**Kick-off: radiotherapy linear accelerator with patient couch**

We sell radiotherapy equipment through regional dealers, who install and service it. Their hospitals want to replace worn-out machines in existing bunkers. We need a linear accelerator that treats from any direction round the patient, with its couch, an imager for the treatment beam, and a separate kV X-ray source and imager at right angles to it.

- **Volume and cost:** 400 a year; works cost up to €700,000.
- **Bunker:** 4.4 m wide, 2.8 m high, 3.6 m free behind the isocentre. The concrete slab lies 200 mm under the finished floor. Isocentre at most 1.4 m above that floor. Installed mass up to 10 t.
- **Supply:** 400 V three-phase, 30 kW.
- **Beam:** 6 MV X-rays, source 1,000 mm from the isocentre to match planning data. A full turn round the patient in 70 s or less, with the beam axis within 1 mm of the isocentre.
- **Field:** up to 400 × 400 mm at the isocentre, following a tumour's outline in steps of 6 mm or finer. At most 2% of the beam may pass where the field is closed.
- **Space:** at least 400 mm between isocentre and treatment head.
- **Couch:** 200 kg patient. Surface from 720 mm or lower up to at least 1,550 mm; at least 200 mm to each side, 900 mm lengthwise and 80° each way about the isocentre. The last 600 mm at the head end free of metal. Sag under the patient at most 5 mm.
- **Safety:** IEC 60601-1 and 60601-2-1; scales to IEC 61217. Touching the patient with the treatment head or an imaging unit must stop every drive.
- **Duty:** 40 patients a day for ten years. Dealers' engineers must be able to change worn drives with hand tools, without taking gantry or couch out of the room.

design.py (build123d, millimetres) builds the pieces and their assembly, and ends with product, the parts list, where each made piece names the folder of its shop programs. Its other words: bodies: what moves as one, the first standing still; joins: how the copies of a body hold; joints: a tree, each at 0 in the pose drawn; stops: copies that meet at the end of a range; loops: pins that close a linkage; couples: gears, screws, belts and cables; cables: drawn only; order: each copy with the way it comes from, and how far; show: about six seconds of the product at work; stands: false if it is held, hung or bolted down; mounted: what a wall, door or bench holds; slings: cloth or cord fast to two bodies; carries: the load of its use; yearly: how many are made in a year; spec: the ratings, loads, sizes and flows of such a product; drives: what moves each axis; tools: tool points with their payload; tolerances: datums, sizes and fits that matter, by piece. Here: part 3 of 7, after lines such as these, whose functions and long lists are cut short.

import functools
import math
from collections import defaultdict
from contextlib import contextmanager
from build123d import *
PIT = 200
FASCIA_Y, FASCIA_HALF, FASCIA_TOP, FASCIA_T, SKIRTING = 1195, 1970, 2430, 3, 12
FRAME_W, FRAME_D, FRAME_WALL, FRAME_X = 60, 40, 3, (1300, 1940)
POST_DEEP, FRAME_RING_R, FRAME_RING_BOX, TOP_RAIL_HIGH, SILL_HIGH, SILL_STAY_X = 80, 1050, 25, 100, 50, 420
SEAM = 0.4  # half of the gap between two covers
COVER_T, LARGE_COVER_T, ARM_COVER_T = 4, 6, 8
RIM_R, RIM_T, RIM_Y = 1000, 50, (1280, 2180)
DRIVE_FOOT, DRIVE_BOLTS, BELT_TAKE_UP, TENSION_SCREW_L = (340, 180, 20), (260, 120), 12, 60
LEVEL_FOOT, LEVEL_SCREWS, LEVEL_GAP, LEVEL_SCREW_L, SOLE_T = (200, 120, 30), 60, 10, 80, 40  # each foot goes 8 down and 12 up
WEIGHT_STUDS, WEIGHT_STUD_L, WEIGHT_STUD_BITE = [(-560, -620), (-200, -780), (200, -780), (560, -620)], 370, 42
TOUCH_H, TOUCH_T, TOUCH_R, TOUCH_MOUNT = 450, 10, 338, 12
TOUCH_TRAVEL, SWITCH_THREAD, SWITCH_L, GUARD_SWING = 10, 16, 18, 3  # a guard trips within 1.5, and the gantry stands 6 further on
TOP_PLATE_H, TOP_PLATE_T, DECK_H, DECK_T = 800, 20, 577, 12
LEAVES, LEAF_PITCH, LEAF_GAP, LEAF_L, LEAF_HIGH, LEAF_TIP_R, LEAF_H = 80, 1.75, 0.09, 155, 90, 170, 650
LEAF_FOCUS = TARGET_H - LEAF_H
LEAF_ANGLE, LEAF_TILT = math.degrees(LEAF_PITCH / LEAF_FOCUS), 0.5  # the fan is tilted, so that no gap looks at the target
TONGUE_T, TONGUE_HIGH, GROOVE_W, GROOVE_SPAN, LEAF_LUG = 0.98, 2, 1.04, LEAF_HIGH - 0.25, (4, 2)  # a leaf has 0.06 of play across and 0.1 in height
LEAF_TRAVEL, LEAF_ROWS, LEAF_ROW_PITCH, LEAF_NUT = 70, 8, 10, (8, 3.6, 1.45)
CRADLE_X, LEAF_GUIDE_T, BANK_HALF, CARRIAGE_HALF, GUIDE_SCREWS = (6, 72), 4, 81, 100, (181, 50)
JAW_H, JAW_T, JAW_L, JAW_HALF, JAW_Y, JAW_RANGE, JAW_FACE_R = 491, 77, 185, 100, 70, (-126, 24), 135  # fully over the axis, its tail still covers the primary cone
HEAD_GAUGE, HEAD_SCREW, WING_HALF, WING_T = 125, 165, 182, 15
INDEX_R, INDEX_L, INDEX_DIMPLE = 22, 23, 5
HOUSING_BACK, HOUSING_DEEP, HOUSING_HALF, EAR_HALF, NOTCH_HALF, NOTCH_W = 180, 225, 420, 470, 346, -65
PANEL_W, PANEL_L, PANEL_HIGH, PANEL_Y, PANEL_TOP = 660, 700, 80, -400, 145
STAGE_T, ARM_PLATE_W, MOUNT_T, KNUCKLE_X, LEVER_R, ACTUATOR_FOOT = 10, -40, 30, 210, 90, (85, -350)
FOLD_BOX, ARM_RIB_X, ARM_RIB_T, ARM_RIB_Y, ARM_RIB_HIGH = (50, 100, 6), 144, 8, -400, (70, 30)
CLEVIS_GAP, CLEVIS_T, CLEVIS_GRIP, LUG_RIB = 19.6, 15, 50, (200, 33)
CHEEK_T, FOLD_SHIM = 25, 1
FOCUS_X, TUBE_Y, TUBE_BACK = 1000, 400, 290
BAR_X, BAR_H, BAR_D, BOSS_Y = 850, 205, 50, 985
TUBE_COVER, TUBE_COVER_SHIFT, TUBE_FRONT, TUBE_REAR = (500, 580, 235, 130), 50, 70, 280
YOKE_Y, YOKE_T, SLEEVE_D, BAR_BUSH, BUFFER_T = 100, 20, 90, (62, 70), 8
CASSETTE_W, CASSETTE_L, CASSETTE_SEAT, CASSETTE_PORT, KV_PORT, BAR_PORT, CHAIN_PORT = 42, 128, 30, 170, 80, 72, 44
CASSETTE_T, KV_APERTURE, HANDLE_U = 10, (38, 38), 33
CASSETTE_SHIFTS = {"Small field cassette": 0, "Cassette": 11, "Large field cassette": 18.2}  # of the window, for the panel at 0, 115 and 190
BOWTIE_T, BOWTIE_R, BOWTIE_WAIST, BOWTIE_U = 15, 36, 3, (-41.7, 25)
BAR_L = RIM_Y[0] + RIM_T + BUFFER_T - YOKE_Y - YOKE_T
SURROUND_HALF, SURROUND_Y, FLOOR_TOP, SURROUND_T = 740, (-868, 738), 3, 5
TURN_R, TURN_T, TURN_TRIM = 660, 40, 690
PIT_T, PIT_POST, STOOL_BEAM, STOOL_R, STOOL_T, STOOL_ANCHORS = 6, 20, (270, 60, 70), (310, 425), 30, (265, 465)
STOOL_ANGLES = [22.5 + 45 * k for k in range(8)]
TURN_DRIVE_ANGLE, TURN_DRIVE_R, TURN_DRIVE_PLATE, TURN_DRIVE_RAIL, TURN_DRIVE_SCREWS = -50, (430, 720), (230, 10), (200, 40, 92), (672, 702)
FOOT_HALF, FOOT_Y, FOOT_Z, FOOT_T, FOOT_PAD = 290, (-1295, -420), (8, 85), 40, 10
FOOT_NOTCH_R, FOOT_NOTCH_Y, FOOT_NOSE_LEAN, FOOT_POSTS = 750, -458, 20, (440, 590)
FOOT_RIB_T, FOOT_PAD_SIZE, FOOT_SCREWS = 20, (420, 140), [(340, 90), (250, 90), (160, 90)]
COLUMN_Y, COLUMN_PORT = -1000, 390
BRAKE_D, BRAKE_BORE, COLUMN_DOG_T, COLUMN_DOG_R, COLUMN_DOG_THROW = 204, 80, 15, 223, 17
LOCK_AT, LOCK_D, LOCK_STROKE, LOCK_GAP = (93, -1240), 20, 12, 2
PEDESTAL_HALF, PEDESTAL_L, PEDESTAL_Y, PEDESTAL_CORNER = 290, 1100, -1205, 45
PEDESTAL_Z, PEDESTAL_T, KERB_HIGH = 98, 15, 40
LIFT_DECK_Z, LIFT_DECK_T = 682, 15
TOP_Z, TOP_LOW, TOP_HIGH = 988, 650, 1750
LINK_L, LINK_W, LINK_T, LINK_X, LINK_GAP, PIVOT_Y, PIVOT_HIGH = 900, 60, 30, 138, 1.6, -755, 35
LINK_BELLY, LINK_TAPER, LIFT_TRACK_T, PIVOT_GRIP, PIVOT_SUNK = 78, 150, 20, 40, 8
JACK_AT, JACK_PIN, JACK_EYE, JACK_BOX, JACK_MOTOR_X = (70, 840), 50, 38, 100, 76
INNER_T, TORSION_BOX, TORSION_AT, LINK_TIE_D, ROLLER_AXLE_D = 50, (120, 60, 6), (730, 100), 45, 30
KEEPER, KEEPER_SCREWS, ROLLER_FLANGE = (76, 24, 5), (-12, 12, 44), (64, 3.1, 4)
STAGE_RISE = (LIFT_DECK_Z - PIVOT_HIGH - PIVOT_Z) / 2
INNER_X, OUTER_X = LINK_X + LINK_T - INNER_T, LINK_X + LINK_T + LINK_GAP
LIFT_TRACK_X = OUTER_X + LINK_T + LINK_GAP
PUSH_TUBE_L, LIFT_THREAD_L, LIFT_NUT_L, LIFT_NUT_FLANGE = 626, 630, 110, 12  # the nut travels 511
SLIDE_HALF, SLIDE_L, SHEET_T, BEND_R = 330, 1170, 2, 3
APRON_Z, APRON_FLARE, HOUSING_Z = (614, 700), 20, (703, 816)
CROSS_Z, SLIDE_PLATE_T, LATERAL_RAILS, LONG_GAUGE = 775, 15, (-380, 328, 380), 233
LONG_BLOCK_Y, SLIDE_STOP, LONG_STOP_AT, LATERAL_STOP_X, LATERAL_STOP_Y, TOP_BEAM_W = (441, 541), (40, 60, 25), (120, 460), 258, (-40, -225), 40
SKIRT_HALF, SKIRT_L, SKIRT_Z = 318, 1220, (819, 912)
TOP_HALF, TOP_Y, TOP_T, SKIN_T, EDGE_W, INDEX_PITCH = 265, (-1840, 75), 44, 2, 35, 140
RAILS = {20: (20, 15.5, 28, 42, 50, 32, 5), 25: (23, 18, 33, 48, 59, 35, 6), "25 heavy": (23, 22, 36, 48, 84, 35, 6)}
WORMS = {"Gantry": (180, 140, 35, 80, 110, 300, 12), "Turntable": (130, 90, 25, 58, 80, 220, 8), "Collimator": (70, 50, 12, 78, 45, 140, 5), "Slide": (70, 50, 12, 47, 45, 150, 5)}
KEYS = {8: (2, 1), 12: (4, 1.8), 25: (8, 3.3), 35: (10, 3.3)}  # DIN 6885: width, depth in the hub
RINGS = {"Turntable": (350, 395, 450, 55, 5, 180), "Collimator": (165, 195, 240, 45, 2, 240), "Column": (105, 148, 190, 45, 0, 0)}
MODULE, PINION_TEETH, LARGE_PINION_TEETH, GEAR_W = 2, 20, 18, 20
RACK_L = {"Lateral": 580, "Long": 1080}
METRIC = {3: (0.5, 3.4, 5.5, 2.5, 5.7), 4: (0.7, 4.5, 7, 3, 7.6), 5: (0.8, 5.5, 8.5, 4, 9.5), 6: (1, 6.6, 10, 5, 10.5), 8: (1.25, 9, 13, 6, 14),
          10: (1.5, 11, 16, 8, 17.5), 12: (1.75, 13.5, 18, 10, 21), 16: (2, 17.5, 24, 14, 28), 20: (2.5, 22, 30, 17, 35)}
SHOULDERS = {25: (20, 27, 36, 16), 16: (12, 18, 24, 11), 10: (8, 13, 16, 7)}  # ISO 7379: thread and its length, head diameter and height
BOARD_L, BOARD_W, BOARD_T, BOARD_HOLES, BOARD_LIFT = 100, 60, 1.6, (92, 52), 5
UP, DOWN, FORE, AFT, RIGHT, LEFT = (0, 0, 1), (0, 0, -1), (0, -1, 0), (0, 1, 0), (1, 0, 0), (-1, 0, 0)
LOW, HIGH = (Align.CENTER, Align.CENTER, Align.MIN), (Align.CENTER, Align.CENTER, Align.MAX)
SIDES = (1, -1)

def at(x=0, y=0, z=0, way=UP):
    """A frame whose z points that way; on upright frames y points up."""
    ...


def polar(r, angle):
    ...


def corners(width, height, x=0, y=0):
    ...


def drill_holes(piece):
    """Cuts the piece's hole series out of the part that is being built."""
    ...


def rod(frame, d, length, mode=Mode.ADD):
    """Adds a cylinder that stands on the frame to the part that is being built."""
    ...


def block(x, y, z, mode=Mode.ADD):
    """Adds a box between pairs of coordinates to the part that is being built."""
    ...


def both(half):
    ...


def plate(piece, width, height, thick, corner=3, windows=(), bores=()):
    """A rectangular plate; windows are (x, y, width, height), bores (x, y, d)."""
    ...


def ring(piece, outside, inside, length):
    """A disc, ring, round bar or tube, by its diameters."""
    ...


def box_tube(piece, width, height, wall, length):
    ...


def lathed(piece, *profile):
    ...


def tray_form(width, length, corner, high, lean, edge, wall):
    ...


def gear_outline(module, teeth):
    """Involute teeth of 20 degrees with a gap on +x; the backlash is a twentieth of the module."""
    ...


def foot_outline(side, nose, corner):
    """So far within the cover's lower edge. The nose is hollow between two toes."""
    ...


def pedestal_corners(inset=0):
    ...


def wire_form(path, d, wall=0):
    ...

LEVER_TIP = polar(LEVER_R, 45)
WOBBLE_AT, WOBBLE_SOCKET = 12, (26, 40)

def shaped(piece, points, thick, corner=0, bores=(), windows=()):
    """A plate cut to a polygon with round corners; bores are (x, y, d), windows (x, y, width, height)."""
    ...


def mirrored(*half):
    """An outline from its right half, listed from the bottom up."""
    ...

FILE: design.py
WING_Z = (RAILS[20][2], RAILS[20][2] + WING_T)
BANK_MIDDLE = LEAF_H - DECK_H - DECK_T
BANK_Z = (BANK_MIDDLE - LEAF_HIGH / 2 - 1, BANK_MIDDLE + 35)
JAW_Z = (DECK_H - JAW_H - JAW_T, DECK_H - JAW_H)
JAW_CENTRE = (JAW_FACE_R, sum(JAW_Z) / 2)


def make_jaw():
    """The ray that bounds the field is a tangent of its round face, wherever it stands."""
    with BuildPart() as jaw:
        block((0, JAW_L), both(JAW_HALF), JAW_Z)
        block((0, JAW_L), both(WING_HALF), WING_Z)
        rod(at(JAW_CENTRE[0], -WING_HALF, JAW_CENTRE[1], AFT) * Rot(0, 0, 180), 2 * JAW_FACE_R, 2 * WING_HALF, Mode.INTERSECT)
        drill_holes("Jaw")
    return jaw.part


def make_leaf_carriage():
    with BuildPart() as carriage:
        block(CRADLE_X, both(CARRIAGE_HALF), (4, BANK_Z[1]))
        block(CRADLE_X, both(WING_HALF), WING_Z)
        block(CRADLE_X, both(BANK_HALF), BANK_Z, Mode.SUBTRACT)
        drill_holes("Leaf carriage")
    return carriage.part


def fanned(k):
    """Where the middle of that leaf lies, seen along the leaves from the middle of the bank."""
    return Rot(0, 0, LEAF_TILT) * Pos(0, LEAF_FOCUS) * Rot(0, 0, (k - (LEAVES - 1) / 2) * LEAF_ANGLE) * Pos(0, -LEAF_FOCUS)


def fan_point(k, high):
    return tuple((fanned(k) * Pos(0, high)).position)[:2]


def fan_window():
    """The opening of a leaf guide, as far as the tips of its teeth."""
    high, spare = LEAF_HIGH / 2 - TONGUE_HIGH + 0.3, 2.5
    with BuildSketch() as window:
        with BuildLine():
            for side in SIDES:
                ThreePointArc(*(fan_point(k, side * high) for k in (-spare, LEAVES / 2, LEAVES - 1 + spare)))
            for k in (-spare, LEAVES - 1 + spare):
                Line(fan_point(k, -high), fan_point(k, high))
        make_face()
        fillet(window.vertices(), 3.2)
    return window.face()


def make_leaf_guide(grooves=True):
    """Two of these carry a bank: every leaf runs in a groove of its own above and below."""
    with BuildPart() as guide:
        with BuildSketch():
            Rectangle(2 * CARRIAGE_HALF, 2 * (BANK_MIDDLE - 4))
            add(fan_window(), mode=Mode.SUBTRACT)
            if grooves:
                with Locations(*map(fanned, range(LEAVES))):
                    SlotCenterToCenter(GROOVE_SPAN, GROOVE_W, rotation=90, mode=Mode.SUBTRACT)
        extrude(amount=LEAF_GUIDE_T / 2, both=True)
        drill_holes("Leaf guide")
    return guide.part


def make_leaf_motor_plate():
    return plate("Leaf motor plate", 2 * CARRIAGE_HALF, LEAF_HIGH + 10, 8)


def leaf_half_thickness(high):
    return (LEAF_PITCH * (1 - high / LEAF_FOCUS) - LEAF_GAP) / 2


def leaf_outline(row):
    """The tip lies at x = 0. The upper or the lower slot takes the lead screw, and its cross slot the nut; the lug on the tail ends the stroke."""
    sag = LEAF_TIP_R - math.sqrt(LEAF_TIP_R ** 2 - (LEAF_HIGH / 2) ** 2)
    with BuildSketch() as outline:
        with BuildLine():
            ThreePointArc((sag, LEAF_HIGH / 2), (0, 0), (sag, -LEAF_HIGH / 2))
            Polyline((sag, -LEAF_HIGH / 2), (LEAF_L, -LEAF_HIGH / 2), (LEAF_L, LEAF_HIGH / 2), (sag, LEAF_HIGH / 2))
        make_face()
        with Locations((LEAF_L, LEAF_HIGH / 2)):
            Rectangle(*LEAF_LUG, align=(Align.MAX, Align.MIN))
        for high in both((row + 0.5) * LEAF_ROW_PITCH):
            with Locations((LEAF_L, high)):
                Rectangle(2 * (LEAF_TRAVEL + 14), 2, mode=Mode.SUBTRACT)
            with Locations((LEAF_L - LEAF_LUG[0] - LEAF_NUT[0] / 2, high)):
                Rectangle(LEAF_NUT[0] + 0.04, LEAF_NUT[1] + 0.04, mode=Mode.SUBTRACT)
    return outline.face()


def leaf(row):
    """It tapers toward the target, and has a tongue along each edge."""
    shoulder = LEAF_HIGH / 2 - TONGUE_HIGH
    with BuildPart() as part:
        with BuildSketch(Plane.ZY):
            Polygon(*mirrored((TONGUE_T / 2, -LEAF_HIGH), (TONGUE_T / 2, -shoulder), *((leaf_half_thickness(high), high) for high in both(shoulder)), (TONGUE_T / 2, shoulder), (TONGUE_T / 2, LEAF_HIGH)), align=None)
        extrude(amount=LEAF_L + 1, both=True)
        extrude(leaf_outline(row), amount=LEAF_PITCH, both=True, mode=Mode.INTERSECT)
    return part.part


def make_leaf_a():
    return leaf(0)


def make_leaf_b():
    return leaf(1)


def make_leaf_c():
    return leaf(2)


def make_leaf_d():
    return leaf(3)


def pinion(module, teeth, width, bore):
    with BuildPart() as part:
        extrude(gear_outline(module, teeth), amount=width, dir=UP)
        rod(at(), bore, width, Mode.SUBTRACT)
        block((0, bore / 2 + KEYS[bore][1]), both(KEYS[bore][0] / 2), (0, width), Mode.SUBTRACT)
    return part.part


def make_pinion():
    return pinion(MODULE, PINION_TEETH, GEAR_W, WORMS["Slide"][2])


def make_turntable_pinion():
    return pinion(RINGS["Turntable"][4], LARGE_PINION_TEETH, 2 * GEAR_W, WORMS["Turntable"][2])


# The middles of the board's keyed plugs
PLUGS = {"supply": (-44, 6), "bus": (20, 24), "limits": (-2, 24), "brakes": (45, 6), "position 1": (-34, 24), "position 2": (-18, 24), "position 3": (35, 24)}
PLUGS |= {f"{kind} {k + 1}": (x + 25 * k, -23) for kind, x in (("motor", -34), ("encoder", -21)) for k in range(3)}


def make_driver_board():
    return plate("Driver board", BOARD_L, BOARD_W, BOARD_T, 0)


# ======== Panel arms and kV tube slide
MOUNT_Y = HOUSING_BACK - MOUNT_T
HOUSING_POSTS = corners(744, 180, 0, -200)


def make_imager_mount():
    return shaped("Imager mount", mirrored((200, -385), (395, -325), (395, 20)), MOUNT_T, 10, windows=[(ARM_CABLE_AT[0], ARM_CABLE_AT[2], 70, 70)])


def make_imager_cheek():
    return shaped("Imager cheek", [(-28, -14), (-14, -30), (10, -34), (MOUNT_Y, -110), (MOUNT_Y, 10), (14, 30), (-14, 30), (-28, 14)], CHEEK_T)


def make_actuator_lug():
    """It runs on behind the actuator as a rib of the mount."""
    base, (length, high) = MOUNT_Y - ACTUATOR_FOOT[0], LUG_RIB
    return shaped("Actuator lug", [(-18, -18), (base, -28), (base, length), (base - 10, length), (base - high, length - 50), (base - high, 18), (-18, 18)], CLEVIS_T)


def make_housing_post():
    return ring("Housing post", 20, 0, HOUSING_DEEP - MOUNT_T - LARGE_COVER_T)


ARM_FLOOR_W = ARM_PLATE_W + STAGE_T
BOX_HALF, BOX_TOP = FOLD_BOX[0] / 2, ARM_FLOOR_W + FOLD_BOX[1]


def make_imager_arm():
    waist, root = ARM_RIB_X + ARM_RIB_T, KNUCKLE_X + LINK_T
    return shaped("Imager arm", mirrored((142, -462), (waist, -380), (waist, -280), (root, -120), (root, 30)), STAGE_T, 4, bores=[(55, -60, 30)])


def make_fold_box():
    """It lies on the fold axis, and carries the actuator's push from the levers to both knuckles and ribs."""
    return box_tube("Fold box", *FOLD_BOX, 2 * KNUCKLE_X)


def make_arm_rib():
    """One stands on each side of the reach plate, and makes a channel of the arm."""
    root, tip = (ARM_FLOOR_W + high for high in ARM_RIB_HIGH)
    return shaped("Arm rib", [(ARM_RIB_Y, ARM_FLOOR_W), (-BOX_HALF, ARM_FLOOR_W), (-BOX_HALF, root), (ARM_RIB_Y + 100, root), (ARM_RIB_Y, tip)], ARM_RIB_T, 2)


def make_arm_knuckle():
    """It has a pivot seat on either face, so that one piece serves left and right."""
    foot, edge, top = ARM_FLOOR_W, BOX_HALF + 5, BOX_TOP + 5
    return shaped("Arm knuckle", [(-110, foot), (edge, foot), (edge, top - 10), (edge - 10, top), (-edge, top), (-110, foot + 12)], LINK_T)


def make_fold_lever():
    """It is welded on the back and the top of the fold box."""
    heel, toe, (y, w) = ARM_FLOOR_W + 10, 10 - BOX_HALF, LEVER_TIP
    seat = [(toe, BOX_TOP + 12), (toe, BOX_TOP), (BOX_HALF, BOX_TOP), (BOX_HALF, heel), (BOX_HALF + 12, heel)]
    return shaped("Fold lever", [*seat, (y + 18, w - 8), (y + 18, w + 8), (y + 8, w + 18), (y - 18, w + 18)], CLEVIS_T)


def make_reach_plate():
    return plate("Reach plate", 280, 620, STAGE_T, 10)


def make_panel_holder():
    return plate("Panel holder", 200, 224, STAGE_T, 10)


def make_panel_back():
    return plate("Panel back", PANEL_W - 14, PANEL_L - 14, 8, 38, bores=[(230, 280, 24)])


LID_POSTS = corners(560, 600)
LID_POST_L = PANEL_TOP - COVER_T - TOUCH_MOUNT - ARM_PLATE_W - 3 * (STAGE_T + RAILS[20][2]) - 8


def make_lid_post():
    return ring("Lid post", 25, 0, LID_POST_L)


def make_bar_sleeve():
    length, bore, deep = RIM_Y[0] - BOSS_Y, BAR_BUSH[0] / 2, BAR_BUSH[1]
    return lathed("Bar sleeve", (bore + 0.5, 0), (SLEEVE_D / 2, 0), (SLEEVE_D / 2, length), (bore + 0.5, length), (bore, length - 0.5), (bore, length - deep), (bore - 2, length - deep),
                  (bore - 2, deep), (bore, deep), (bore, 0.5))


def make_tube_bar():
    return ring("Tube bar", BAR_D, 0, BAR_L)


STOP_L = BOSS_Y - TUBE_BACK - TUBE_Y - YOKE_Y - YOKE_T - BUFFER_T


def make_bar_stop():
    return ring("Bar stop", BAR_D + 15, BAR_D + 0.1, STOP_L)


def make_bar_tie():
    return plate("Bar tie", 64, 2 * BAR_H + 64, 15, 20)


def make_tube_yoke():
    front, rear = COVER_T - TUBE_FRONT - SEAM, TUBE_REAR - COVER_T + SEAM
    half = [(rear, 130), (60, 240), (-30, 240), (front, 195), (front, 150), (20, 150)]
    return shaped("Tube yoke", [*half, *((x, -h) for x, h in half[::-1])], YOKE_T, bores=[(235, 0, 44)])


def guard_path():
    return FilletPolyline((0, 0, WOBBLE_SOCKET[0]), (0, 0, 75), (-90, 0, 75), (-90, 230, 75), (110, 230, 75), (110, 0, 75), (30, 0, 75), radius=32)


def make_tube_guard():
    return wire_form(guard_path(), 8)


def make_cassette_holder():
    with BuildPart() as holder:
        Box(130, 130, 40, align=LOW)
        block(both(CASSETTE_W), both(65), (CASSETTE_SEAT, 40), Mode.SUBTRACT)
        rod(at(), KV_PORT, CASSETTE_SEAT, Mode.SUBTRACT)
        drill_holes("Cassette holder")
    return holder.part


def kv_collimator(piece):
    """One for each place of the panel: its window is the detector's outline there, seen from the focus. Lead on a steel plate"""
    return plate(piece, 2 * CASSETTE_W - 0.6, CASSETTE_L, CASSETTE_T, windows=[(0, CASSETTE_SHIFTS[piece], *KV_APERTURE)])


def make_cassette():
    return kv_collimator("Cassette")


def make_small_field_cassette():
    return kv_collimator("Small field cassette")


def make_large_field_cassette():
    return kv_collimator("Large field cassette")


def make_filter_cassette():
    """The bow-tie filter, which lies in the beam after the collimator."""
    with BuildPart() as bowtie:
        block(BOWTIE_U, both(CASSETTE_L / 2), (0, BOWTIE_T))
        rod(at(BOWTIE_U[0], 0, BOWTIE_WAIST + BOWTIE_R, RIGHT), 2 * BOWTIE_R, BOWTIE_U[1] - BOWTIE_U[0], Mode.SUBTRACT)
        drill_holes("Filter cassette")
    return bowtie.part


def make_pot_magnet():
    return ring("Pot magnet", 13, 0, 4.5)


def make_cassette_handle():
    with BuildPart() as handle:
        with BuildSketch(Plane.YZ):
            with BuildLine():
                ThreePointArc((-48, 5), (0, 34), (48, 5))
                Polyline((48, 5), (60, 5), (60, 0), (40, 0))
                ThreePointArc((40, 0), (0, 26), (-40, 0))
                Polyline((-40, 0), (-60, 0), (-60, 5), (-48, 5))
            make_face()
        extrude(amount=6, both=True)
        drill_holes("Cassette handle")
    return handle.part


# ======== Turntable and foot
SURROUND_L, SURROUND_MID = SURROUND_Y[1] - SURROUND_Y[0], sum(SURROUND_Y) / 2
PIT_HALF, PIT_L, PIT_WALL = SURROUND_HALF - 20, SURROUND_L - 40, PIT - PIT_T + FLOOR_TOP - SURROUND_T
PIT_EDGE = SURROUND_MID + PIT_L / 2
PAD_Y = -548


def make_pit_floor():
    anchors = [(x, y - SURROUND_MID, 26) for r in STOOL_ANCHORS for x, y in (polar(r, angle) for angle in STOOL_ANGLES)]
    return plate("Pit floor", 2 * PIT_HALF + 30, PIT_L + 30, PIT_T, 10, bores=[(x, y, 18) for x, y in corners(1200, 1300)] + anchors)


def make_pit_side():
    return plate("Pit side", PIT_L, PIT_WALL, PIT_T, 0)


def make_pit_end():
    return plate("Pit end", 2 * (PIT_HALF - PIT_T), PIT_WALL, PIT_T, 0, bores=[(0, -40, 70)])


def make_stool_beam():
    """Eight lie like spokes under the turntable's ring. Two M20 anchors of the building, one inside the ring and one outside, draw each down on the slab"""
    with BuildPart() as beam:
        Box(*STOOL_BEAM, align=LOW)
        drill_holes("Stool beam")
    return beam.part


def make_stool_plate():
    return ring("Stool plate", 2 * STOOL_R[1], 2 * STOOL_R[0], STOOL_T)


def make_turntable_drive_plate():
    """Its screws lie outside the disc. With the right floor half lifted, it slides outward with gearmotor and pinion, and comes up in the pit's corner"""
    return plate("Turntable drive plate", TURN_DRIVE_R[1] - TURN_DRIVE_R[0], *TURN_DRIVE_PLATE, 10)


def make_turntable_drive_rail():
    length, width, high = TURN_DRIVE_RAIL
    return plate("Turntable drive rail", length, high, width, 0)


def make_pit_post():
    return plate("Pit post", PIT_POST, PIT_POST, PIT_WALL, 0)


def make_surround_post():
    """These carry the inner edge of the floor surround; beside the disc the pit's wall does"""
    return ring("Surround post", 2 * PIT_POST, 0, PIT_WALL)


def surround_half(piece, side):
    """Each half lifts out, with the couch turned to the other side, to reach the turntable's drive."""
    with BuildPart() as half:
        with BuildSketch():
            RectangleRounded(2 * SURROUND_HALF, SURROUND_L, 3)
            with Locations((0, -SURROUND_MID)):
                Circle(TURN_R + 8, mode=Mode.SUBTRACT)
        extrude(amount=SURROUND_T)
        split(bisect_by=Plane((side * SEAM, 0, 0), z_dir=(side, 0, 0)))
        drill_holes(piece)
    return half.part


def make_right_floor_surround():
    return surround_half("Right floor surround", 1)


def make_left_floor_surround():
    return surround_half("Left floor surround", -1)


def half_ring(piece, outside, inside, thick):
    with BuildPart() as half:
        add(ring(piece, outside, inside, thick))
        split(bisect_by=Plane.YZ.offset(SEAM))
    return half.part


def make_floor_trim():
    return half_ring("Floor trim", 2 * TURN_TRIM, 2 * TURN_R + 5, 1.5)


def make_floor_seal():
    return half_ring("Floor seal", 2 * TURN_R + 16, 2 * TURN_R - 3, SURROUND_T)  # the disc presses it in by a sixth


def make_turntable_disc():
    with BuildPart() as disc:
        with BuildSketch():
            Circle(TURN_R)
            with Locations((0, PAD_Y + 140)):
                SlotCenterToCenter(280, 50, rotation=90, mode=Mode.SUBTRACT)  # cable way under the skin
        extrude(amount=TURN_T)
        drill_holes("Turntable disc")
    return disc.part


def make_turntable_skin():
    with BuildPart() as skin:
        with BuildSketch():
            Circle(TURN_R)
            with Locations((0, PAD_Y - 100)):
                Rectangle(FOOT_PAD_SIZE[0] + 4, FOOT_PAD_SIZE[1] + 204, mode=Mode.SUBTRACT)
            Circle(22, mode=Mode.SUBTRACT)  # seat of the isocentre pointer
        extrude(amount=SHEET_T)
        drill_holes("Turntable skin")
    return skin.part


def make_foot_pad():
    return plate("Foot pad", *FOOT_PAD_SIZE, FOOT_PAD + SHEET_T, 10)


def make_foot_plate():
    outline = foot_outline(20, 22, 25)
    with BuildPart() as foot:
        with BuildSketch():
            add(outline)
            with Locations((0, (COLUMN_Y + PAD_Y - sum(FOOT_Y)) / 2)):
                RectangleRounded(60, PAD_Y - COLUMN_Y + 80, 8, mode=Mode.SUBTRACT)  # cable way
        extrude(amount=FOOT_T)
        drill_holes("Foot plate")
    return foot.part


def make_foot_rib():
    """One is welded on each side of the cable slot, from the pad to the column, where the couch's overhang bends the foot"""
    edge, front = FOOT_HALF - 30, PAD_Y + FOOT_SCREWS[0][1] / 2 - 16
    with BuildPart() as rib:
        with BuildSketch() as outline:
            Polygon((40, front), (40, COLUMN_Y), (edge, COLUMN_Y), (edge, front), align=None)
            with Locations((0, COLUMN_Y)):
                Circle(RINGS["Column"][2] + 25, mode=Mode.SUBTRACT)
            with Locations((edge, sum(FOOT_Y) / 2 + FOOT_POSTS[1] / 2)):
                SlotOverall(2 * edge - FOOT_POSTS[0] + 40, 40, mode=Mode.SUBTRACT)
            fillet(outline.vertices(), 6)
            with Locations((FOOT_SCREWS[1][0] / 2, PAD_Y - FOOT_SCREWS[1][1] / 2)):
                SlotCenterToCenter((FOOT_SCREWS[0][0] - FOOT_SCREWS[-1][0]) / 2, 28, mode=Mode.SUBTRACT)  # room for the screws' heads
        extrude(amount=FOOT_RIB_T, dir=UP)
    return rib.part


def make_foot_post():
    return ring("Foot post", 20, 0, FOOT_Z[1] - LARGE_COVER_T - FLOOR_TOP - FOOT_PAD - FOOT_T)


LOCK_SOCKET_HIGH = PEDESTAL_Z - LOCK_GAP - FLOOR_TOP - FOOT_PAD - FOOT_T


def make_lock_socket():
    return ring("Lock socket", 2 * LOCK_D, 0, LOCK_SOCKET_HIGH)


def make_column_dog():
    """The column's stop. It is pushed to the end of its slot, so that the column reaches a full half turn each way"""
    with BuildPart() as dog:
        with BuildSketch():
            Polygon(*mirrored((52, -17), (52, 17), (8, 17), (8, COLUMN_DOG_R - RINGS["Column"][2] - 2)), align=None)
            SlotCenterToCenter(30 + 2 * COLUMN_DOG_THROW, 10.6, mode=Mode.SUBTRACT)
        extrude(amount=COLUMN_DOG_T, dir=UP)
    return dog.part


# ======== Lift
def make_pedestal_plate():
    return shaped("Pedestal plate", pedestal_corners(), PEDESTAL_T, 10, bores=[(0, COLUMN_Y - PEDESTAL_Y, BRAKE_BORE)])


def make_pedestal_kerb():
    return shaped("Pedestal kerb", pedestal_corners(), KERB_HIGH, 10, windows=[(0, 0, 456, 900), (0, 440, 456, 160), (0, -440, 456, 160)])


def link(piece, thick=LINK_T, pin_at=0):
    """Deepest about its middle pivot, where the patient's overhang bends it most"""
    edge = [(0, LINK_W / 2), (LINK_TAPER, LINK_BELLY / 2), (LINK_L - LINK_TAPER, LINK_BELLY / 2), (LINK_L, LINK_W / 2)]
    with BuildPart() as part:
        with BuildSketch():
            with BuildLine():
                for side in SIDES:
                    Polyline(*((x, side * y) for x, y in edge))
                    x = LINK_L * (side > 0)
                    ThreePointArc((x, LINK_W / 2), (x + side * LINK_W / 2, 0), (x, -LINK_W / 2))
            make_face()
        extrude(amount=thick, dir=UP)
        if pin_at:
            rod(at(pin_at), 2 * JACK_EYE, thick)  # boss round the jack's pin
            fillet(part.edges().filter_by(Axis.Z).filter_by(Edge.is_interior), 20)
        drill_holes(piece)
    return part.part


def make_lower_inner_link():
    return link("Lower inner link", INNER_T, JACK_AT[0])


def make_lower_outer_link():
    return link("Lower outer link")


def make_upper_inner_link():
    return link("Upper inner link", INNER_T, JACK_AT[1])


def make_upper_outer_link():
    return link("Upper outer link")


def footed(half, top=36):
    return mirrored((half + 24, -PIVOT_HIGH), (half + 24, 20 - PIVOT_HIGH), (half, 20 - PIVOT_HIGH), (half, top - 14), (half - 12, top))


def make_lower_lug():
    return shaped("Lower lug", footed(30), LINK_T, 2)


def make_upper_lug():
    return shaped("Upper lug", footed(30), LINK_T, 2)


ROLLER_Y = [PIVOT_Y - math.sqrt(LINK_L ** 2 - (STAGE_RISE + (top - TOP_Z) / 2) ** 2) for top in (TOP_LOW, TOP_HIGH)]
TRACK_HALF = round((ROLLER_Y[1] - ROLLER_Y[0]) / 2 + 42)


def lift_track(piece):
    """The slot runs 3 past each end of the roller's travel; its near end stops the lift at the top"""
    with BuildPart() as track:
        with BuildSketch():
            Polygon(*footed(TRACK_HALF, 50), align=None)
            SlotCenterToCenter(ROLLER_Y[1] - ROLLER_Y[0] + 6, 47.4, mode=Mode.SUBTRACT)
        extrude(amount=LIFT_TRACK_T)
        drill_holes(piece)
    return track.part


def make_lower_track():
    return lift_track("Lower track")


def make_upper_track():
    return lift_track("Upper track")


def make_roller_axle():
    x = LIFT_TRACK_X + 3
    end = [(ROLLER_AXLE_D / 2, x), (9.99, x), (9.99, x + 13.3), (9.5, x + 13.8), (0, x + 13.8)]  # g6, and short of the roller so that the end screw clamps it
    return lathed("Roller axle", *((r, -z) for r, z in end[::-1]), *end)


def make_link_tie():
    return ring("Link tie", LINK_TIE_D, 0, 2 * (OUTER_X + LINK_T))


def make_torsion_box():
    """Welded between two inner links, it keeps the lift from rolling under a load to one side"""
    return box_tube("Torsion box", *TORSION_BOX, 2 * INNER_X)


def make_roller_flange():
    """It clamps the roller, and runs 0.1 off the track's outer face to guide the axle sideways"""
    d, hub, thick = ROLLER_FLANGE
    return lathed("Roller flange", (0, 0), (d / 2, 0), (d / 2, thick), (13, thick), (13, thick + hub), (0, thick + hub))


def make_jack_pin():
    r, length = JACK_PIN / 2, 2 * (INNER_X + INNER_T)
    return lathed("Jack pin", (0, 0), (r - 1, 0), (r, 1), (r, length - 1), (r - 1, length), (0, length))  # h6 bar, right through both links


def make_pin_keeper():
    return plate("Pin keeper", *KEEPER, 8)


def make_jack_spacer():
    return ring("Jack spacer", 60, JACK_PIN + 0.2, INNER_X - 30.4)


def make_push_tube():
    return lathed("Push tube", (26, 0), (30, 0), (30, PUSH_TUBE_L), (24, PUSH_TUBE_L), (24, 42), (25.03, 40), (25.03, 1))  # with the seat of the ball nut


def make_jack_eye():
    return shaped("Jack eye", mirrored((36, -JACK_EYE), (36, 16), (16, 36)), 60)


def make_jack_bush():
    return ring("Jack bush", JACK_PIN + 5, JACK_PIN + 0.08, 60)


# ======== Couch slides
SLIDE_PLATE = (2 * (SLIDE_HALF - SHEET_T), SLIDE_L - 2 * SHEET_T)
LATERAL_PINION_Y, LONG_PINION_Y = 255, 515  # from the middle of the pedestal
PINION_R, RACK_BACK = MODULE * PINION_TEETH / 2, 23
LATERAL_Z = LIFT_DECK_Z + LIFT_DECK_T + RAILS[25][2]
PAD_Z, PAD_BRACKET_T = HOUSING_Z[0] + 22, 25
DECK_LANE, DECK_WAYS, DECK_CLIPS = -55, (-485, -561), (10, -150, -310)  # three leads run under the deck, and rise only to cross the bellows' frame, where no cover reaches
LONG_Z = CROSS_Z + SLIDE_PLATE_T + RAILS["25 heavy"][2]


def make_lift_deck():
    return plate("Lift deck", *SLIDE_PLATE, LIFT_DECK_T, bores=[(0, LATERAL_PINION_Y, 24), *((DECK_LANE, y, 26) for y in DECK_WAYS)])


def make_cross_frame():
    """Bonded and screwed under the cross plate: its two beams take the patient's overhang from the long blocks to the lateral rails."""
    back, front, rack = LATERAL_RAILS[0] - 20, LATERAL_RAILS[-1] + 20, LATERAL_PINION_Y + PINION_R + 3
    with BuildPart() as frame:
        with BuildSketch() as plan:
            Polygon(*mirrored((325, back), (325, back + 40), (280, back + 40), (280, rack), (325, rack), (325, front), (264, front), (264, 575), (202, 575), (202, front)), align=None)
            Polygon(*mirrored((190, back + 50), (190, rack)), align=None, mode=Mode.SUBTRACT)
            fillet(plan.vertices(), 6)
        extrude(amount=CROSS_Z - LATERAL_Z)
        drill_holes("Cross frame")
    return frame.part


def make_pad_bracket():
    return plate("Pad bracket", NECK_W, PAD_BRACKET_T, CROSS_Z - PAD_Z + 15, 0)


def rack(piece, length):
    pitch, slant = math.pi * MODULE, math.tan(math.radians(20))
    gap = pitch / 4 + MODULE / 40
    with BuildPart() as part:
        with BuildSketch():
            with Locations((0, -RACK_BACK)):
                Rectangle(length, RACK_BACK + MODULE, align=(Align.CENTER, Align.MIN))
            with GridLocations(pitch, 1, 2 * int(length / 2 / pitch) + 1, 1):
                Polygon(*mirrored((gap - 1.25 * MODULE * slant, -1.25 * MODULE), (gap + MODULE * slant, MODULE)), align=None, mode=Mode.SUBTRACT)
        extrude(amount=GEAR_W)
        drill_holes(piece)
    return part.part


def make_lateral_rack():
    return rack("Lateral rack", RACK_L["Lateral"])


def make_long_rack():
    return rack("Long rack", RACK_L["Long"])


def make_cross_plate():
    return plate("Cross plate", *SLIDE_PLATE, SLIDE_PLATE_T, bores=[(0, LONG_PINION_Y, 24), (0, LATERAL_PINION_Y, 46)])


def make_long_plate():
    return plate("Long plate", 2 * (SKIRT_HALF - SHEET_T), SKIRT_L - 2 * SHEET_T, SLIDE_PLATE_T, 5, windows=[(-70, y, 150, 380) for y in (-300, 170)], bores=[(0, LONG_PINION_Y, 46)])


TOP_BEAM_HIGH = TOP_Z - TOP_T - LARGE_COVER_T - LONG_Z - SLIDE_PLATE_T


def make_top_beam():
    return plate("Top beam", TOP_BEAM_W, 1170, TOP_BEAM_HIGH, 0)


def make_slide_stop():
    return plate("Slide stop", *SLIDE_STOP, 0)


PAD_Y0, PAD_SIZE, PAD_HIGH, PAD_LEAN, PAD_FLOOR_T, NECK_W, NECK_HEEL = 40, (134, 174), 52, 3, 8, 50, 10
NECK_UNDER = 10 + PAD_HIGH + 0.1  # 0.1 is left for the trimmed rim of the shell


def pad_form(wall):
    return tray_form(*PAD_SIZE, 40, PAD_HIGH, PAD_LEAN, 10, wall)


def make_control_pad():
    with BuildPart() as pad:
        add(pad_form(0))
        add(pad_form(COVER_T), mode=Mode.SUBTRACT)
        drill_holes("Control pad")
    return pad.part


def make_pad_neck():
    return shaped("Pad neck", [(0, -15), (NECK_HEEL, -NECK_UNDER), (PAD_Y0 - 0.04, -NECK_UNDER), (PAD_Y0 + PAD_LEAN - 0.04, -10), (20, 15), (0, 15)], NECK_W)

def make_pad_floor():
    """The pad's shell stands on it with its whole rim; its tongue is screwed under the neck"""
    with BuildPart() as floor:
        with BuildSketch():
            RectangleRounded(*PAD_SIZE, 40)
            Rectangle(NECK_W, PAD_SIZE[1] / 2 + PAD_Y0 - NECK_HEEL, align=(Align.CENTER, Align.MAX))
        extrude(amount=PAD_FLOOR_T)
        drill_holes("Pad floor")
    return floor.part


# ======== Fascia frame
def make_fascia_post():
    return box_tube("Fascia post", FRAME_W, POST_DEEP, FRAME_WALL, FASCIA_TOP + PIT)


def make_fascia_head_rail():
    return box_tube("Fascia head rail", FRAME_W, FRAME_D, FRAME_WALL, 2 * FASCIA_HALF)


FRAME_HALF, FRAME_RING_OUT = FRAME_X[0] - FRAME_W / 2, FRAME_RING_R + FRAME_RING_BOX


def make_fascia_bow():
    """Half of the rolled ring that backs the edge of the panels round the rotating face."""
    with BuildPart() as bow:
        with BuildSketch(Plane.XZ):
            with Locations((FRAME_RING_R + FRAME_RING_BOX / 2, 0)):
                RectangleRounded(FRAME_RING_BOX, FRAME_RING_BOX, 2 * SHEET_T)
                RectangleRounded(FRAME_RING_BOX - 2 * SHEET_T, FRAME_RING_BOX - 2 * SHEET_T, SHEET_T, mode=Mode.SUBTRACT)
        revolve(axis=Axis.Z, revolution_arc=180)
    return bow.part


def make_fascia_top_rail():
    return box_tube("Fascia top rail", POST_DEEP, TOP_RAIL_HIGH, FRAME_WALL, 2 * FRAME_HALF)


def make_fascia_sill():
    return box_tube("Fascia sill", FRAME_RING_BOX, SILL_HIGH, SHEET_T, 2 * FRAME_HALF)


def make_fascia_stay():
    return box_tube("Fascia stay", FRAME_D, FRAME_W, FRAME_WALL, FRAME_HALF - FRAME_RING_R)


def make_handset_cradle():
    return plate("Handset cradle", 240, 44, 3, 8)


def make_handset_hook():
    return plate("Handset hook", 30, 21, 3, 0)


# ======== Bill of materials
S235, S355, C45, CRMO, STAINLESS = "mild steel S235", "structural steel S355", "steel C45", "alloy steel 42CrMo4", "stainless steel 304"
AL, AL_SHEET, ABS, LAMINATE = "aluminium 6061-T6", "aluminium 5052-H32", "ABS V0", "phenolic laminate"
WHITE, PEARL, SILVER, BLACK, CARBON = "#f1f1ee paint", "#e2e2e4 paint", "#b4b4b8 paint", "#101216 paint", "#23252b plastic"
MACHINE, PRIMER, LEAD, CABINET, MOTOR = "#4f6f8f paint", "#70757a paint", "#c9a227 paint", "#b8bcb8 paint", "#26282c paint"
GROUND, BRIGHT, BLACKENED, TUNGSTEN = "ground steel", "bright steel", "blackened steel", "grey steel"


def made(folder, material, finish):
    return {"folder": folder, "material": material, "finish": finish}


def bought(name, material, finish, grams, threads=None):
    return {"bought": name, "material": material, "finish": finish, "grams": grams, **({"threads": threads} if threads else {})}


def male(d, start, end, pitch=0):
    return [{"male": True, "d": d, "pitch": pitch or METRIC[d][0], "from": [0, 0, start], "to": [0, 0, end]}]


def female(d, high, pitch=0):
    return [{**male(d, 0, high, pitch)[0], "male": False}]


PIECES = {
    "Right arm cover": made("right_arm_cover", ABS, WHITE),
    "Left arm cover": made("left_arm_cover", ABS, WHITE),
    "Nose cover": made("nose_cover", ABS, WHITE),
    "Head cover": made("head_cover", ABS, WHITE),
    "Head face": made("head_face", ABS, SILVER),
    "Beam window": made("beam_window", "PET", "#2a2a2e plastic"),
    "Touch ring": made("touch_ring", ABS, SILVER),
    "Head collar": made("head_collar", AL_SHEET, WHITE),
    "Right face ring": made("right_face_ring", AL_SHEET, PEARL),
    "Left face ring": made("left_face_ring", AL_SHEET, PEARL),
    "Right face disc": made("right_face_disc", AL_SHEET, WHITE),
    "Left face disc": made("left_face_disc", AL_SHEET, WHITE),
    "Centre bezel": made("centre_bezel", ABS, WHITE),
    "Centre lens": made("centre_lens", "acrylic", "#6a48f0 plastic"),
    "Light diffuser": made("light_diffuser", "acrylic", "#48b4ff plastic"),
    "Imager housing": made("imager_housing", ABS, WHITE),
    "Hinge strip": made("hinge_strip", "rubber EPDM", "black rubber"),
    "Imager arm cover": made("imager_arm_cover", ABS, WHITE),
    "Reach cover": made("reach_cover", ABS, PEARL),
    "Panel lid": made("panel_lid", ABS, WHITE),
    "Panel gaiter": made("panel_gaiter", "rubber EPDM", "black rubber"),
    "Tube front cover": made("tube_front_cover", ABS, WHITE),
    "Tube rear cover": made("tube_rear_cover", ABS, WHITE),
    "Tube base cover": made("tube_base_cover", ABS, WHITE),
    "Foot cover": made("foot_cover", ABS, WHITE),
    "Bellows": bought("pleated lift bellows 1100 x 580, PU-coated fabric, 190 to 1300 high, with end frames and hoops", "fabric", "#0d1118 fabric", 5200),
    "Bellows hoop": bought("pleated lift bellows 1100 x 580, PU-coated fabric, 190 to 1300 high, with end frames and hoops", "stainless steel", "stainless steel", 500),
    "Apron side": made("apron_side", AL_SHEET, WHITE),
    "Apron tab": made("apron_tab", AL_SHEET, WHITE),
    "Apron foot end": made("apron_foot_end", AL_SHEET, WHITE),
    "Apron head end": made("apron_head_end", AL_SHEET, WHITE),
    "Slide side cover": made("slide_side_cover", AL_SHEET, WHITE),
    "Slide foot cover": made("slide_foot_cover", AL_SHEET, WHITE),
    "Slide head cover": made("slide_head_cover", AL_SHEET, WHITE),
    "Skirt": made("skirt", AL_SHEET, BLACK),
    "Top tray": made("top_tray", ABS, WHITE),
    "Top skin": made("top_skin", LAMINATE, CARBON),
    "Top edge": made("top_edge", LAMINATE, "#33363c plastic"),
    "Top end": made("top_end", LAMINATE, "#33363c plastic"),
    "Top core": made("top_core", "foam", "#d8d2b8 plastic"),
    "Fascia panel": made("fascia_panel", AL_SHEET, "#d9dadb paint"),
    "Fascia apron": made("fascia_apron", "acrylic", "#aab4b6 plastic"),
    "Fascia crescent": made("fascia_crescent", STAINLESS, "#9c9a9a paint"),
    "Monitor pod": made("monitor_pod", ABS, "#d9dadb paint"),
    "Pivot screw": bought("shoulder screw ISO 7379 25 x 40, M20, with locking patch", "steel", BLACKENED, 340, male(20, 0, -SHOULDERS[25][1])),
    "Actuator screw": bought("shoulder screw ISO 7379 16 x 50, M12", "steel", BLACKENED, 130, male(12, 0, -SHOULDERS[16][1])),
    "Actuator nut": bought("all-metal lock nut M12", "steel", GROUND, 17, female(12, 12)),
    "Actuator washer": bought("plain washer to ISO 7089, 13 x 24 x 2.5", "steel", GROUND, 6),
    "Stop screw": bought("shoulder screw ISO 7379 10 x 16, M8, with locking patch", "steel", BLACKENED, 25, male(8, 0, -SHOULDERS[10][1])),
    "Pivot bush": bought("flanged plain bush 25 x 28 x 21.5, flange 35 x 1.5, PTFE-lined bronze", "bronze", "bronze", 25),
    "Fold shim": bought("shim ring DIN 988 25 x 35, 0.1 to 2 thick, chosen at assembly", "steel", GROUND, 3.7),
    "Bar bush": bought("sealed linear ball bushing KH5070, 50 x 62 x 70, static 6.3 kN", "bearing steel", GROUND, 250),
    "Bar buffer": bought("rubber buffer ring 65 x 52 x 8", "rubber", "black rubber", 13),
    "Column brake": bought("spring-applied twin-disc brake without backlash, 300 N m, 24 V 50 W, hollow shaft 80, with absolute encoder", "steel", BLACKENED, 6500),
    "Column brake hub": bought("spring-applied twin-disc brake without backlash, 300 N m, 24 V 50 W, hollow shaft 80, with absolute encoder", "steel", GROUND, 1950),
    "Column lock": bought("spring-applied solenoid locking bolt 20 mm, stroke 12, 30 N, 24 V 20 W, with position switch", "steel", BLACKENED, 480),
    "Column lock bolt": bought("spring-applied solenoid locking bolt 20 mm, stroke 12, 30 N, 24 V 20 W, with position switch", "steel", GROUND, 170),
    "Column grommet": bought("cable grommet for an 80 mm hole", "rubber EPDM", "black rubber", 9),
    "Copper gasket": bought("copper gasket DN40 CF, 48.2 x 36.8 x 2", "copper", "copper", 13),
    "Earth lug": bought("ring terminal M6 for 16 mm2, with serrated washer", "copper", "grey steel", 8),
    "Cable saddle": bought("cable saddle for three 5 mm cables, two holes", "PA6", "black plastic", 1.5),
    "Washer M6": {"bought": "ISO7089 M6"},
    "Washer M20": bought("plain washer to ISO 7089, 21 x 37 x 3", "steel", GROUND, 17),
    "Washer M8": bought("large washer to ISO 7093, 8.4 x 24 x 2", "steel", GROUND, 6),
    "Detent plunger": bought("spring plunger M16 with round-nosed pin and locking patch, 70 N", "steel", BLACKENED, 45, male(16, 5, 37)),
    "Index plunger": bought("spring plunger M10 with 6 mm acetal ball and locking patch, stroke 2, 12 to 23 N", "steel", BLACKENED, 9, male(10, 0.5, INDEX_L)),
    "Wheel bearing inner": bought("sealed spherical roller bearing 22212, 60 x 110 x 28, static 166 kN", "bearing steel", GROUND, 550),
    "Wheel bearing outer": bought("sealed spherical roller bearing 22212, 60 x 110 x 28, static 166 kN", "bearing steel", GROUND, 650),
    "Thrust roller stud": bought("stud track roller KRE52, 52 x 24, 66 long, eccentric collar 24, M20 x 1.5", "bearing steel", GROUND, 210, male(20, -23.4, -40.4, 1.5)),
    "Thrust roller": bought("stud track roller KRE52, 52 x 24, 66 long, eccentric collar 24, M20 x 1.5", "bearing steel", GROUND, 290),
    "Thrust roller nut": bought("thin lock nut M20 x 1.5", "steel", GROUND, 35, female(20, 10, 1.5)),
    "Nut M20": {"bought": "ISO4032 M20"},
    "Levelling screw": {"bought": f"ISO4017 M20x{LEVEL_SCREW_L}"},
    "Tension screw": {"bought": f"ISO4017 M12x{TENSION_SCREW_L}"},
    "Weight stud": bought("threaded stud DIN 976 M20 x 370, grade 8.8", "steel", "zinc steel", 770, male(20, 0, WEIGHT_STUD_L)),
    "Thrust roller spacer": bought("heavy washer to DIN 7349, 21 x 40 x 8", "steel", GROUND, 57),
    "Lift roller": {"bought": "BEARING 6204"},
    "Turntable inner ring": bought("sealed slewing bearing 700 x 910 x 55, outer gear module 5, 180 teeth", "bearing steel", GROUND, 40000),
    "Turntable outer ring": bought("sealed slewing bearing 700 x 910 x 55, outer gear module 5, 180 teeth", "bearing steel", GROUND, 55000),
    "Collimator inner ring": bought("sealed slewing bearing 330 x 484 x 45, outer gear module 2, 240 teeth", "bearing steel", GROUND, 10500),
    "Collimator outer ring": bought("sealed slewing bearing 330 x 484 x 45, outer gear module 2, 240 teeth", "bearing steel", GROUND, 18500),
    "Column inner ring": bought("sealed crossed roller bearing 210 x 380 x 45, static 281 kN", "bearing steel", GROUND, 9400),
    "Column outer ring": bought("sealed crossed roller bearing 210 x 380 x 45, static 281 kN", "bearing steel", GROUND, 11900),
    "Head rail": bought("profile rail 20, 500 long", "bearing steel", GROUND, 1040),
    "Wedge rail": bought("profile rail 20, 200 long", "bearing steel", GROUND, 416),
    "Reach rail": bought("profile rail 20, 430 long", "bearing steel", GROUND, 894),
    "Holder rail": bought("profile rail 20, 560 long", "bearing steel", GROUND, 1165),
    "Shift rail": bought("profile rail 20, 400 long", "bearing steel", GROUND, 832),
    "Lateral rail": bought("profile rail 25, 630 long", "bearing steel", GROUND, 1682),
    "Long rail": bought("profile rail 25, heavy series, 1210 long", "bearing steel", GROUND, 3880),
    "Long rail block": bought("profile rail carriage 25, heavy series, 84 long, four M6, sealed, preloaded, static 52.8 kN", "bearing steel", GROUND, 420),
    "Rail block": bought("profile rail carriage 20, short, sealed, 7.2 kN", "bearing steel", GROUND, 150),
    "Couch rail block": bought("profile rail carriage 25, short, sealed, 11.4 kN", "bearing steel", GROUND, 250),
    "Screw servo": bought("ball screw drive 10 x 2 with 24 V 40 W servo gearmotor, brake, motor encoder and absolute multi-turn encoder, 500 N", "aluminium", MOTOR, 380),
    "Head ball screw": bought("ball screw drive 10 x 2 with 24 V 40 W servo gearmotor, brake, motor encoder and absolute multi-turn encoder, 500 N", "bearing steel", GROUND, 135),
    "Reach ball screw": bought("ball screw drive 10 x 2 with 24 V 40 W servo gearmotor, brake, motor encoder and absolute multi-turn encoder, 500 N", "bearing steel", GROUND, 190),
    "Holder ball screw": bought("ball screw drive 10 x 2 with 24 V 40 W servo gearmotor, brake, motor encoder and absolute multi-turn encoder, 500 N", "bearing steel", GROUND, 265),
    "Ball nut": bought("ball screw drive 10 x 2 with 24 V 40 W servo gearmotor, brake, motor encoder and absolute multi-turn encoder, 500 N", "bearing steel", GROUND, 110),
    "Gantry gearmotor": bought("worm gearmotor: 400 V 1 kW servo, spring brake, encoder, reducer 185:1, 300 N m", "aluminium", MOTOR, 38000),
    "Gantry drive shaft": bought("worm gearmotor: 400 V 1 kW servo, spring brake, encoder, reducer 185:1, 300 N m", "steel", GROUND, 2500),
    "Turntable gearmotor": bought("worm gearmotor: 400 V 400 W servo, spring brake, two encoders, reducer 300:1, 110 N m", "aluminium", MOTOR, 13000),
    "Turntable drive shaft": bought("worm gearmotor: 400 V 400 W servo, spring brake, two encoders, reducer 300:1, 110 N m", "steel", GROUND, 1100),
    "Collimator gearmotor": bought("worm gearmotor: 24 V 60 W servo, spring brake, two encoders, reducer 120:1, 10 N m", "aluminium", MOTOR, 1900),
    "Collimator drive shaft": bought("worm gearmotor: 24 V 60 W servo, spring brake, two encoders, reducer 120:1, 10 N m", "steel", GROUND, 190),
    "Slide gearmotor": bought("worm gearmotor: 24 V 60 W servo, clutch, spring brake, motor encoder, absolute multi-turn encoder on the output, reducer 140:1, 10 N m", "aluminium", MOTOR, 2000),
    "Slide drive shaft": bought("worm gearmotor: 24 V 60 W servo, clutch, spring brake, motor encoder, absolute multi-turn encoder on the output, reducer 140:1, 10 N m", "steel", GROUND, 160),
    "Belt pulley": bought("timing pulley HTD 14M, 28 teeth, 40 wide, bore 35 with keyway", "steel", BLACKENED, 3900),
    "Drum belt": bought("timing belt HTD 14M, 40 wide, steel cord, 475 teeth, 6650 long, joined by a belt lock", "rubber", "black rubber", 2600),
    "Fold actuator": bought("electric linear actuator 24 V, 8000 N, stroke 150, self-locking, with end switches, motor encoder and absolute encoder", "aluminium", MOTOR, 3200),
    "Fold actuator rod": bought("electric linear actuator 24 V, 8000 N, stroke 150, self-locking, with end switches, motor encoder and absolute encoder", "stainless steel", GROUND, 500),
    "Lift gearmotor": bought("lift gearmotor: 400 V 1.8 kW 3600 rpm servo, spring brake, two encoders, reducer 20:1, thrust bearing 50 kN", "steel", MOTOR, 11000),
    "Lift gearmotor hub": bought("lift gearmotor: 400 V 1.8 kW 3600 rpm servo, spring brake, two encoders, reducer 20:1, thrust bearing 50 kN", "steel", GROUND, 800),
    "Lift screw": bought("ball screw and nut 32 x 10 with safety nut, together 110 long, thread 630 long, end collar, 47.1 kN", "bearing steel", GROUND, 4150),
    "Lift nut": bought("ball screw and nut 32 x 10 with safety nut, together 110 long, thread 630 long, end collar, 47.1 kN", "bearing steel", GROUND, 1050),
    "Leaf motor": bought("miniature linear actuator: servo motor 8 mm, 12 V 0.5 W, encoder, spindle with nut, 15 N", "steel", GROUND, 14, male(5, 0, 6)),
    "Leaf nut": bought("miniature linear actuator: servo motor 8 mm, 12 V 0.5 W, encoder, spindle with nut, 15 N", "brass", "brass", 0.33),
    "Leaf socket block": bought("plug-on driver for 80 miniature servo motors: 80 bridges and encoder inputs, 12 V 4 A, serial bus", "PA6", "#1c6b38 plastic", 260),
    "Motor plate spacer": bought("aluminium spacer 14 x 5.5 x 74", "aluminium", "aluminium", 26),
    "Carousel gearmotor": bought("planetary gear motor 22 mm, 24 V, 5 rpm, 1 N m, spring brake, encoder", "steel", MOTOR, 240),
    "Carousel shaft": bought("planetary gear motor 22 mm, 24 V, 5 rpm, 1 N m, spring brake, encoder", "steel", GROUND, 30),
    "Modulator": bought("line modulator: 400 V three-phase charging supply and pulse-forming network, 12 kW", "steel", CABINET, 190000),
    "Pulse transformer": bought("oil-filled pulse transformer, 50 kV 250 A", "steel", CABINET, 160000),
    "Control rack": bought("control rack: magnet supplies, 24 V 40 A and 12 V 20 A supplies, leaf and dose controllers", "steel", CABINET, 65000),
    "Thyratron": bought("hydrogen thyratron 35 kV 1000 A", "ceramic", "#ece8e0 plastic", 4500),
    "Magnetron": bought("tunable S-band magnetron 2856 MHz, 5 MW peak, with magnet", "copper", "#8a3b24 paint", 32000),
    "Isolator": bought("S-band ferrite isolator WR284 with a corrugated guide section at each end, vacuum window, water load and flange seals", "brass", "#38507a paint", 16000),
    "Electron gun": bought("diode electron gun 50 kV on DN40 CF flange", "stainless steel", "#ece8e0 plastic", 1300),
    "Ion pump": bought("ion pump 8 l/s, 5 kV, on DN40 CF flange", "stainless steel", "stainless steel", 4200),
    "Pumping tee": bought("vacuum tee DN40, 304L, with two tapped CF knife-edge flanges and one plain end", STAINLESS, "stainless steel", 700),
    "Water load": bought("S-band water load WR284 with vacuum window and metal flange seal, 5 MW peak, 5 kW mean", "brass", "#38507a paint", 3800),
    "Hose nipple": bought("brazing nipple for a 12 mm hose, with hose clip", "brass", "brass", 16),
    "kV generator": bought("capacitor-assisted X-ray generator 150 kV 40 kW peak, 400 V 16 A, with anode starter", "steel", CABINET, 55000),
    "Focus coil": bought("potted focus solenoid 190 x 120 x 300, water-cooled", "copper", "copper", 42000),
    "Steering coil": bought("potted steering coil set 150 x 140 x 80", "copper", "copper", 5000),
    "Bend coil": bought("potted magnet coil 130 x 80 x 100", "copper", "copper", 6200),
    "Slalom coil": bought("potted magnet coil 84 x 50 x 100", "copper", "copper", 2700),
    "Ion chamber": bought("dual transmission ion chamber 90 mm", "aluminium", "aluminium", 450),
    "Field mirror": bought("polyester film mirror 120 x 130 in adjustable frame", "aluminium", "chrome", 250),
    "Leaf camera": bought("leaf camera with field and ultraviolet lamps, 12 V 10 W", "aluminium", MOTOR, 400),
    "Touch switch": bought("sprung touch-guard mount M16, 10 N, stroke 10, with two positive-break contacts, 24 V", "PA6", MOTOR, 8, male(16, 0, -SWITCH_L)),
    "Touch plunger": bought("sprung touch-guard mount M16, 10 N, stroke 10, with two positive-break contacts, 24 V", "stainless steel", GROUND, 10),
    "Guard switch": bought("wobble-stick limit switch M10, spring-centred, 1 N m, with two positive-break contacts, 24 V", "brass", MOTOR, 50, male(10, 0, -14)),
    "Guard switch stem": bought("wobble-stick limit switch M10, spring-centred, 1 N m, with two positive-break contacts, 24 V", "stainless steel", GROUND, 35),
    "Junction box": bought("junction box with keyed plugs: supply, bus, video and a two-channel stop loop, 24 V", "PA6", "#d8b020 plastic", 60),
    "Head button": bought("touch-guard override button 48 mm, 24 V, surface mounted", "PC", "#5a2a34 plastic", 30),
    "Drum sensor": bought("drum angle sensor with end switches and rim wiper, 24 V, on bracket", "aluminium", MOTOR, 900),
    "Terminal cabinet": bought("terminal cabinet 400 V 30 kVA: breakers, two-channel safety relay, contactors, three servo amplifiers, 24 V 20 A supply", "steel", CABINET, 85000),
    "Cooling unit": bought("water pump, heat exchanger and manifold, 400 V 1.1 kW", "stainless steel", CABINET, 60000),
    "Detector": bought("amorphous silicon flat panel detector 410 x 410, 1024 x 1024, 24 V 40 W", "aluminium", MOTOR, 14000),
    "Face grommet": bought("cable grommet for a 44 mm hole", "rubber EPDM", "black rubber", 5),
    "Reel grommet": bought("cable grommet for a 28 mm hole", "rubber EPDM", "black rubber", 3),
    "Fascia grommet": bought("cable grommet for a 14 mm hole", "rubber EPDM", "black rubber", 1),
    "Ready lamp": bought("pilot lamp 24 V green, 16 mm, snap-in", "PC", "#7dffc8 plastic", 8),
    "X-ray tube": bought("rotating-anode X-ray tube 150 kV 40 kW in oil-filled housing", "aluminium", CABINET, 21000),
    "Tube handle": bought("grip knob 56 mm", "PA6", "black plastic", 40),
    "Monitor": bought("in-room monitor 19 inch, 24 V 25 W, VESA 100", "ABS", "#5d6a74 plastic", 3200),
    "Monitor screen": bought("in-room monitor 19 inch, 24 V 25 W, VESA 100", "glass", "#c4f8ff plastic", 700),
    "Handset": bought("hand-held controller with enable bars and thumbwheels, 24 V", "ABS", "#e6e6e6 plastic", 380),
    "Handset keys": bought("hand-held controller with enable bars and thumbwheels, 24 V", "ABS", "#55585c plastic", 40),
    "Couch thumbwheel": bought("thumbwheel speed control 24 V, spring-centred, RS-485", "ABS", "#b9b6bc plastic", 25),
    "Stop button": bought("emergency stop 16 mm, two break contacts, 24 V", "PA6", "#b01818 plastic", 30),
    "Couch socket": bought("circular connector 12 poles 24 V with angle plug, M20", "PA6", "black plastic", 55, male(20, 0, -10)),
    "Blanking cap": bought("blanking cap for a 16 mm hole, snap-in", "PA6", "black plastic", 2),
    "Socket nut": bought("panel nut M20, 4 high", "brass", "brass", 8, female(20, 4)),
    "Light ring": bought("LED strip ring 550 mm, 24 V 12 W", "PC", "#8a70ff plastic", 120),
    "Lens spacer": bought("aluminium spacer 14 x 6.6 x 30", "aluminium", "aluminium", 10),
    "Board spacer": bought("nylon spacer 6 x 3.4 x 5", "PA6", "white plastic", 0.2),
    "Cover spacer": bought("aluminium spacer 14 x 6.6 x 24", "aluminium", "aluminium", 8),
    "Monitor spacer": bought("aluminium spacer 12 x 4.5 x 66", "aluminium", "aluminium", 17),
    "Base beam": made("base_beam", S355, PRIMER),
    "Base plate": made("base_plate", S355, PRIMER),
    "Wheel fork": made("wheel_fork", S355, PRIMER),
    "Support wheel": made("support_wheel", CRMO, GROUND),
    "Wheel axle": made("wheel_axle", CRMO, BRIGHT),
    "Wheel spacer": made("wheel_spacer", C45, BRIGHT),
    "Thrust pedestal": made("thrust_pedestal", S355, PRIMER),
    "Thrust plate": made("thrust_plate", S355, PRIMER),
    "Levelling foot": made("levelling_foot", S355, PRIMER),
    "Sole plate": made("sole_plate", S355, PRIMER),
    "Pit tie": made("pit_tie", S235, PRIMER),
    "Chain trough": made("chain_trough", S235, PRIMER),
    "Trough cradle": made("trough_cradle", S235, PRIMER),
    "Trough foot": made("trough_foot", S235, PRIMER),
    "Chain bracket": bought("end bracket with strain-relief clamps for an energy chain 136 x 28 inside", "PA6", "black plastic", 160),
    "Drive bracket": made("drive_bracket", S355, PRIMER),
    "Drive foot": made("drive_foot", S355, PRIMER),
    "Tension block": made("tension_block", S355, PRIMER),
    "Front rim": made("front_rim", S355, MACHINE),
    "Rear rim": made("rear_rim", S355, MACHINE),
    "Drum tie": made("drum_tie", S355, MACHINE),
    "Belt ring": made("belt_ring", S355, MACHINE),
    "Counterweight": made("counterweight", S235, PRIMER),
    "Arm side": made("arm_side", S355, MACHINE),
    "Arm floor": made("arm_floor", S355, MACHINE),
    "Arm lid": made("arm_lid", S355, MACHINE),
    "Arm flange": made("arm_flange", S355, MACHINE),
    "Arm cleat": made("arm_cleat", S355, MACHINE),
    "Nose plate": made("nose_plate", S355, MACHINE),
    "Bulkhead": made("bulkhead", S355, MACHINE),
    "Side shield": made("side_shield", S235, LEAD),
    "Front shield": made("front_shield", S235, LEAD),
    "Top shield": made("top_shield", STAINLESS, LEAD),
    "Rear shield": made("rear_shield", STAINLESS, LEAD),
    "Corner shield": made("corner_shield", S235, LEAD),
    "Reel stay": made("reel_stay", S235, MACHINE),
    "Reel flange": made("reel_flange", S235, PRIMER),
    "Reel band": made("reel_band", S235, PRIMER),
    "Face post": made("face_post", S235, MACHINE),
    "Imager post": made("imager_post", S235, MACHINE),
    "Tube base post": made("tube_base_post", S235, MACHINE),
    "Front cover post": made("front_cover_post", S235, MACHINE),
    "Middle cover post": made("middle_cover_post", S235, MACHINE),
    "Rear cover post": made("rear_cover_post", S235, MACHINE),
    "Nose post": made("nose_post", S235, LEAD),
    "Guide cell": made("guide_cell", "copper", "copper"),
    "Buncher cell A": made("buncher_cell_a", "copper", "copper"),
    "Buncher cell B": made("buncher_cell_b", "copper", "copper"),
    "Buncher cell C": made("buncher_cell_c", "copper", "copper"),
    "Iris disc": made("iris_disc", "copper", "copper"),
    "Water jacket": made("water_jacket", STAINLESS, "stainless steel"),
    "Jacket ring": made("jacket_ring", STAINLESS, "stainless steel"),
    "Guide anchor": made("guide_anchor", S355, MACHINE),
    "Guide saddle": made("guide_saddle", AL, "aluminium"),
    "Guide nose": made("guide_nose", "copper", "copper"),
    "Input coupler": made("input_coupler", "copper", "copper"),
    "Feed guide": made("feed_guide", "copper", "copper"),
    "Feed collar": made("feed_collar", STAINLESS, "stainless steel"),
    "Feed flange": made("feed_flange", STAINLESS, "stainless steel"),
    "Flight tube": made("flight_tube", STAINLESS, "stainless steel"),
    "Flight flange": bought("vacuum flange DN40 CF with knife edge, 304L, bored for a 16 mm tube", STAINLESS, "stainless steel", 300),
    "Target": made("target", "copper", "copper"),
    "Primary collimator": made("primary_collimator", C45, TUNGSTEN),
    "Bend pole": made("bend_pole", S235, PRIMER),
    "Slalom pole": made("slalom_pole", S235, PRIMER),
    "Filter carousel": made("filter_carousel", AL, "aluminium"),
    "Flattening filter": made("flattening_filter", STAINLESS, "stainless steel"),
    "Head top plate": made("head_top_plate", S235, PRIMER),
    "Head pillar": made("head_pillar", S235, PRIMER),
    "Head deck": made("head_deck", S235, PRIMER),
    "Head face post": made("head_face_post", S235, PRIMER),
    "Head shield": made("head_shield", S235, LEAD),
    "Wedge carrier": made("wedge_carrier", AL, "aluminium"),
    "Wedge filter": made("wedge_filter", S235, LEAD),
    "Jaw": made("jaw", C45, TUNGSTEN),
    "Leaf carriage": made("leaf_carriage", AL, "aluminium"),
    "Leaf guide": made("leaf_guide", "phosphor bronze", "bronze"),
    "Leaf motor plate": made("leaf_motor_plate", AL, "aluminium"),
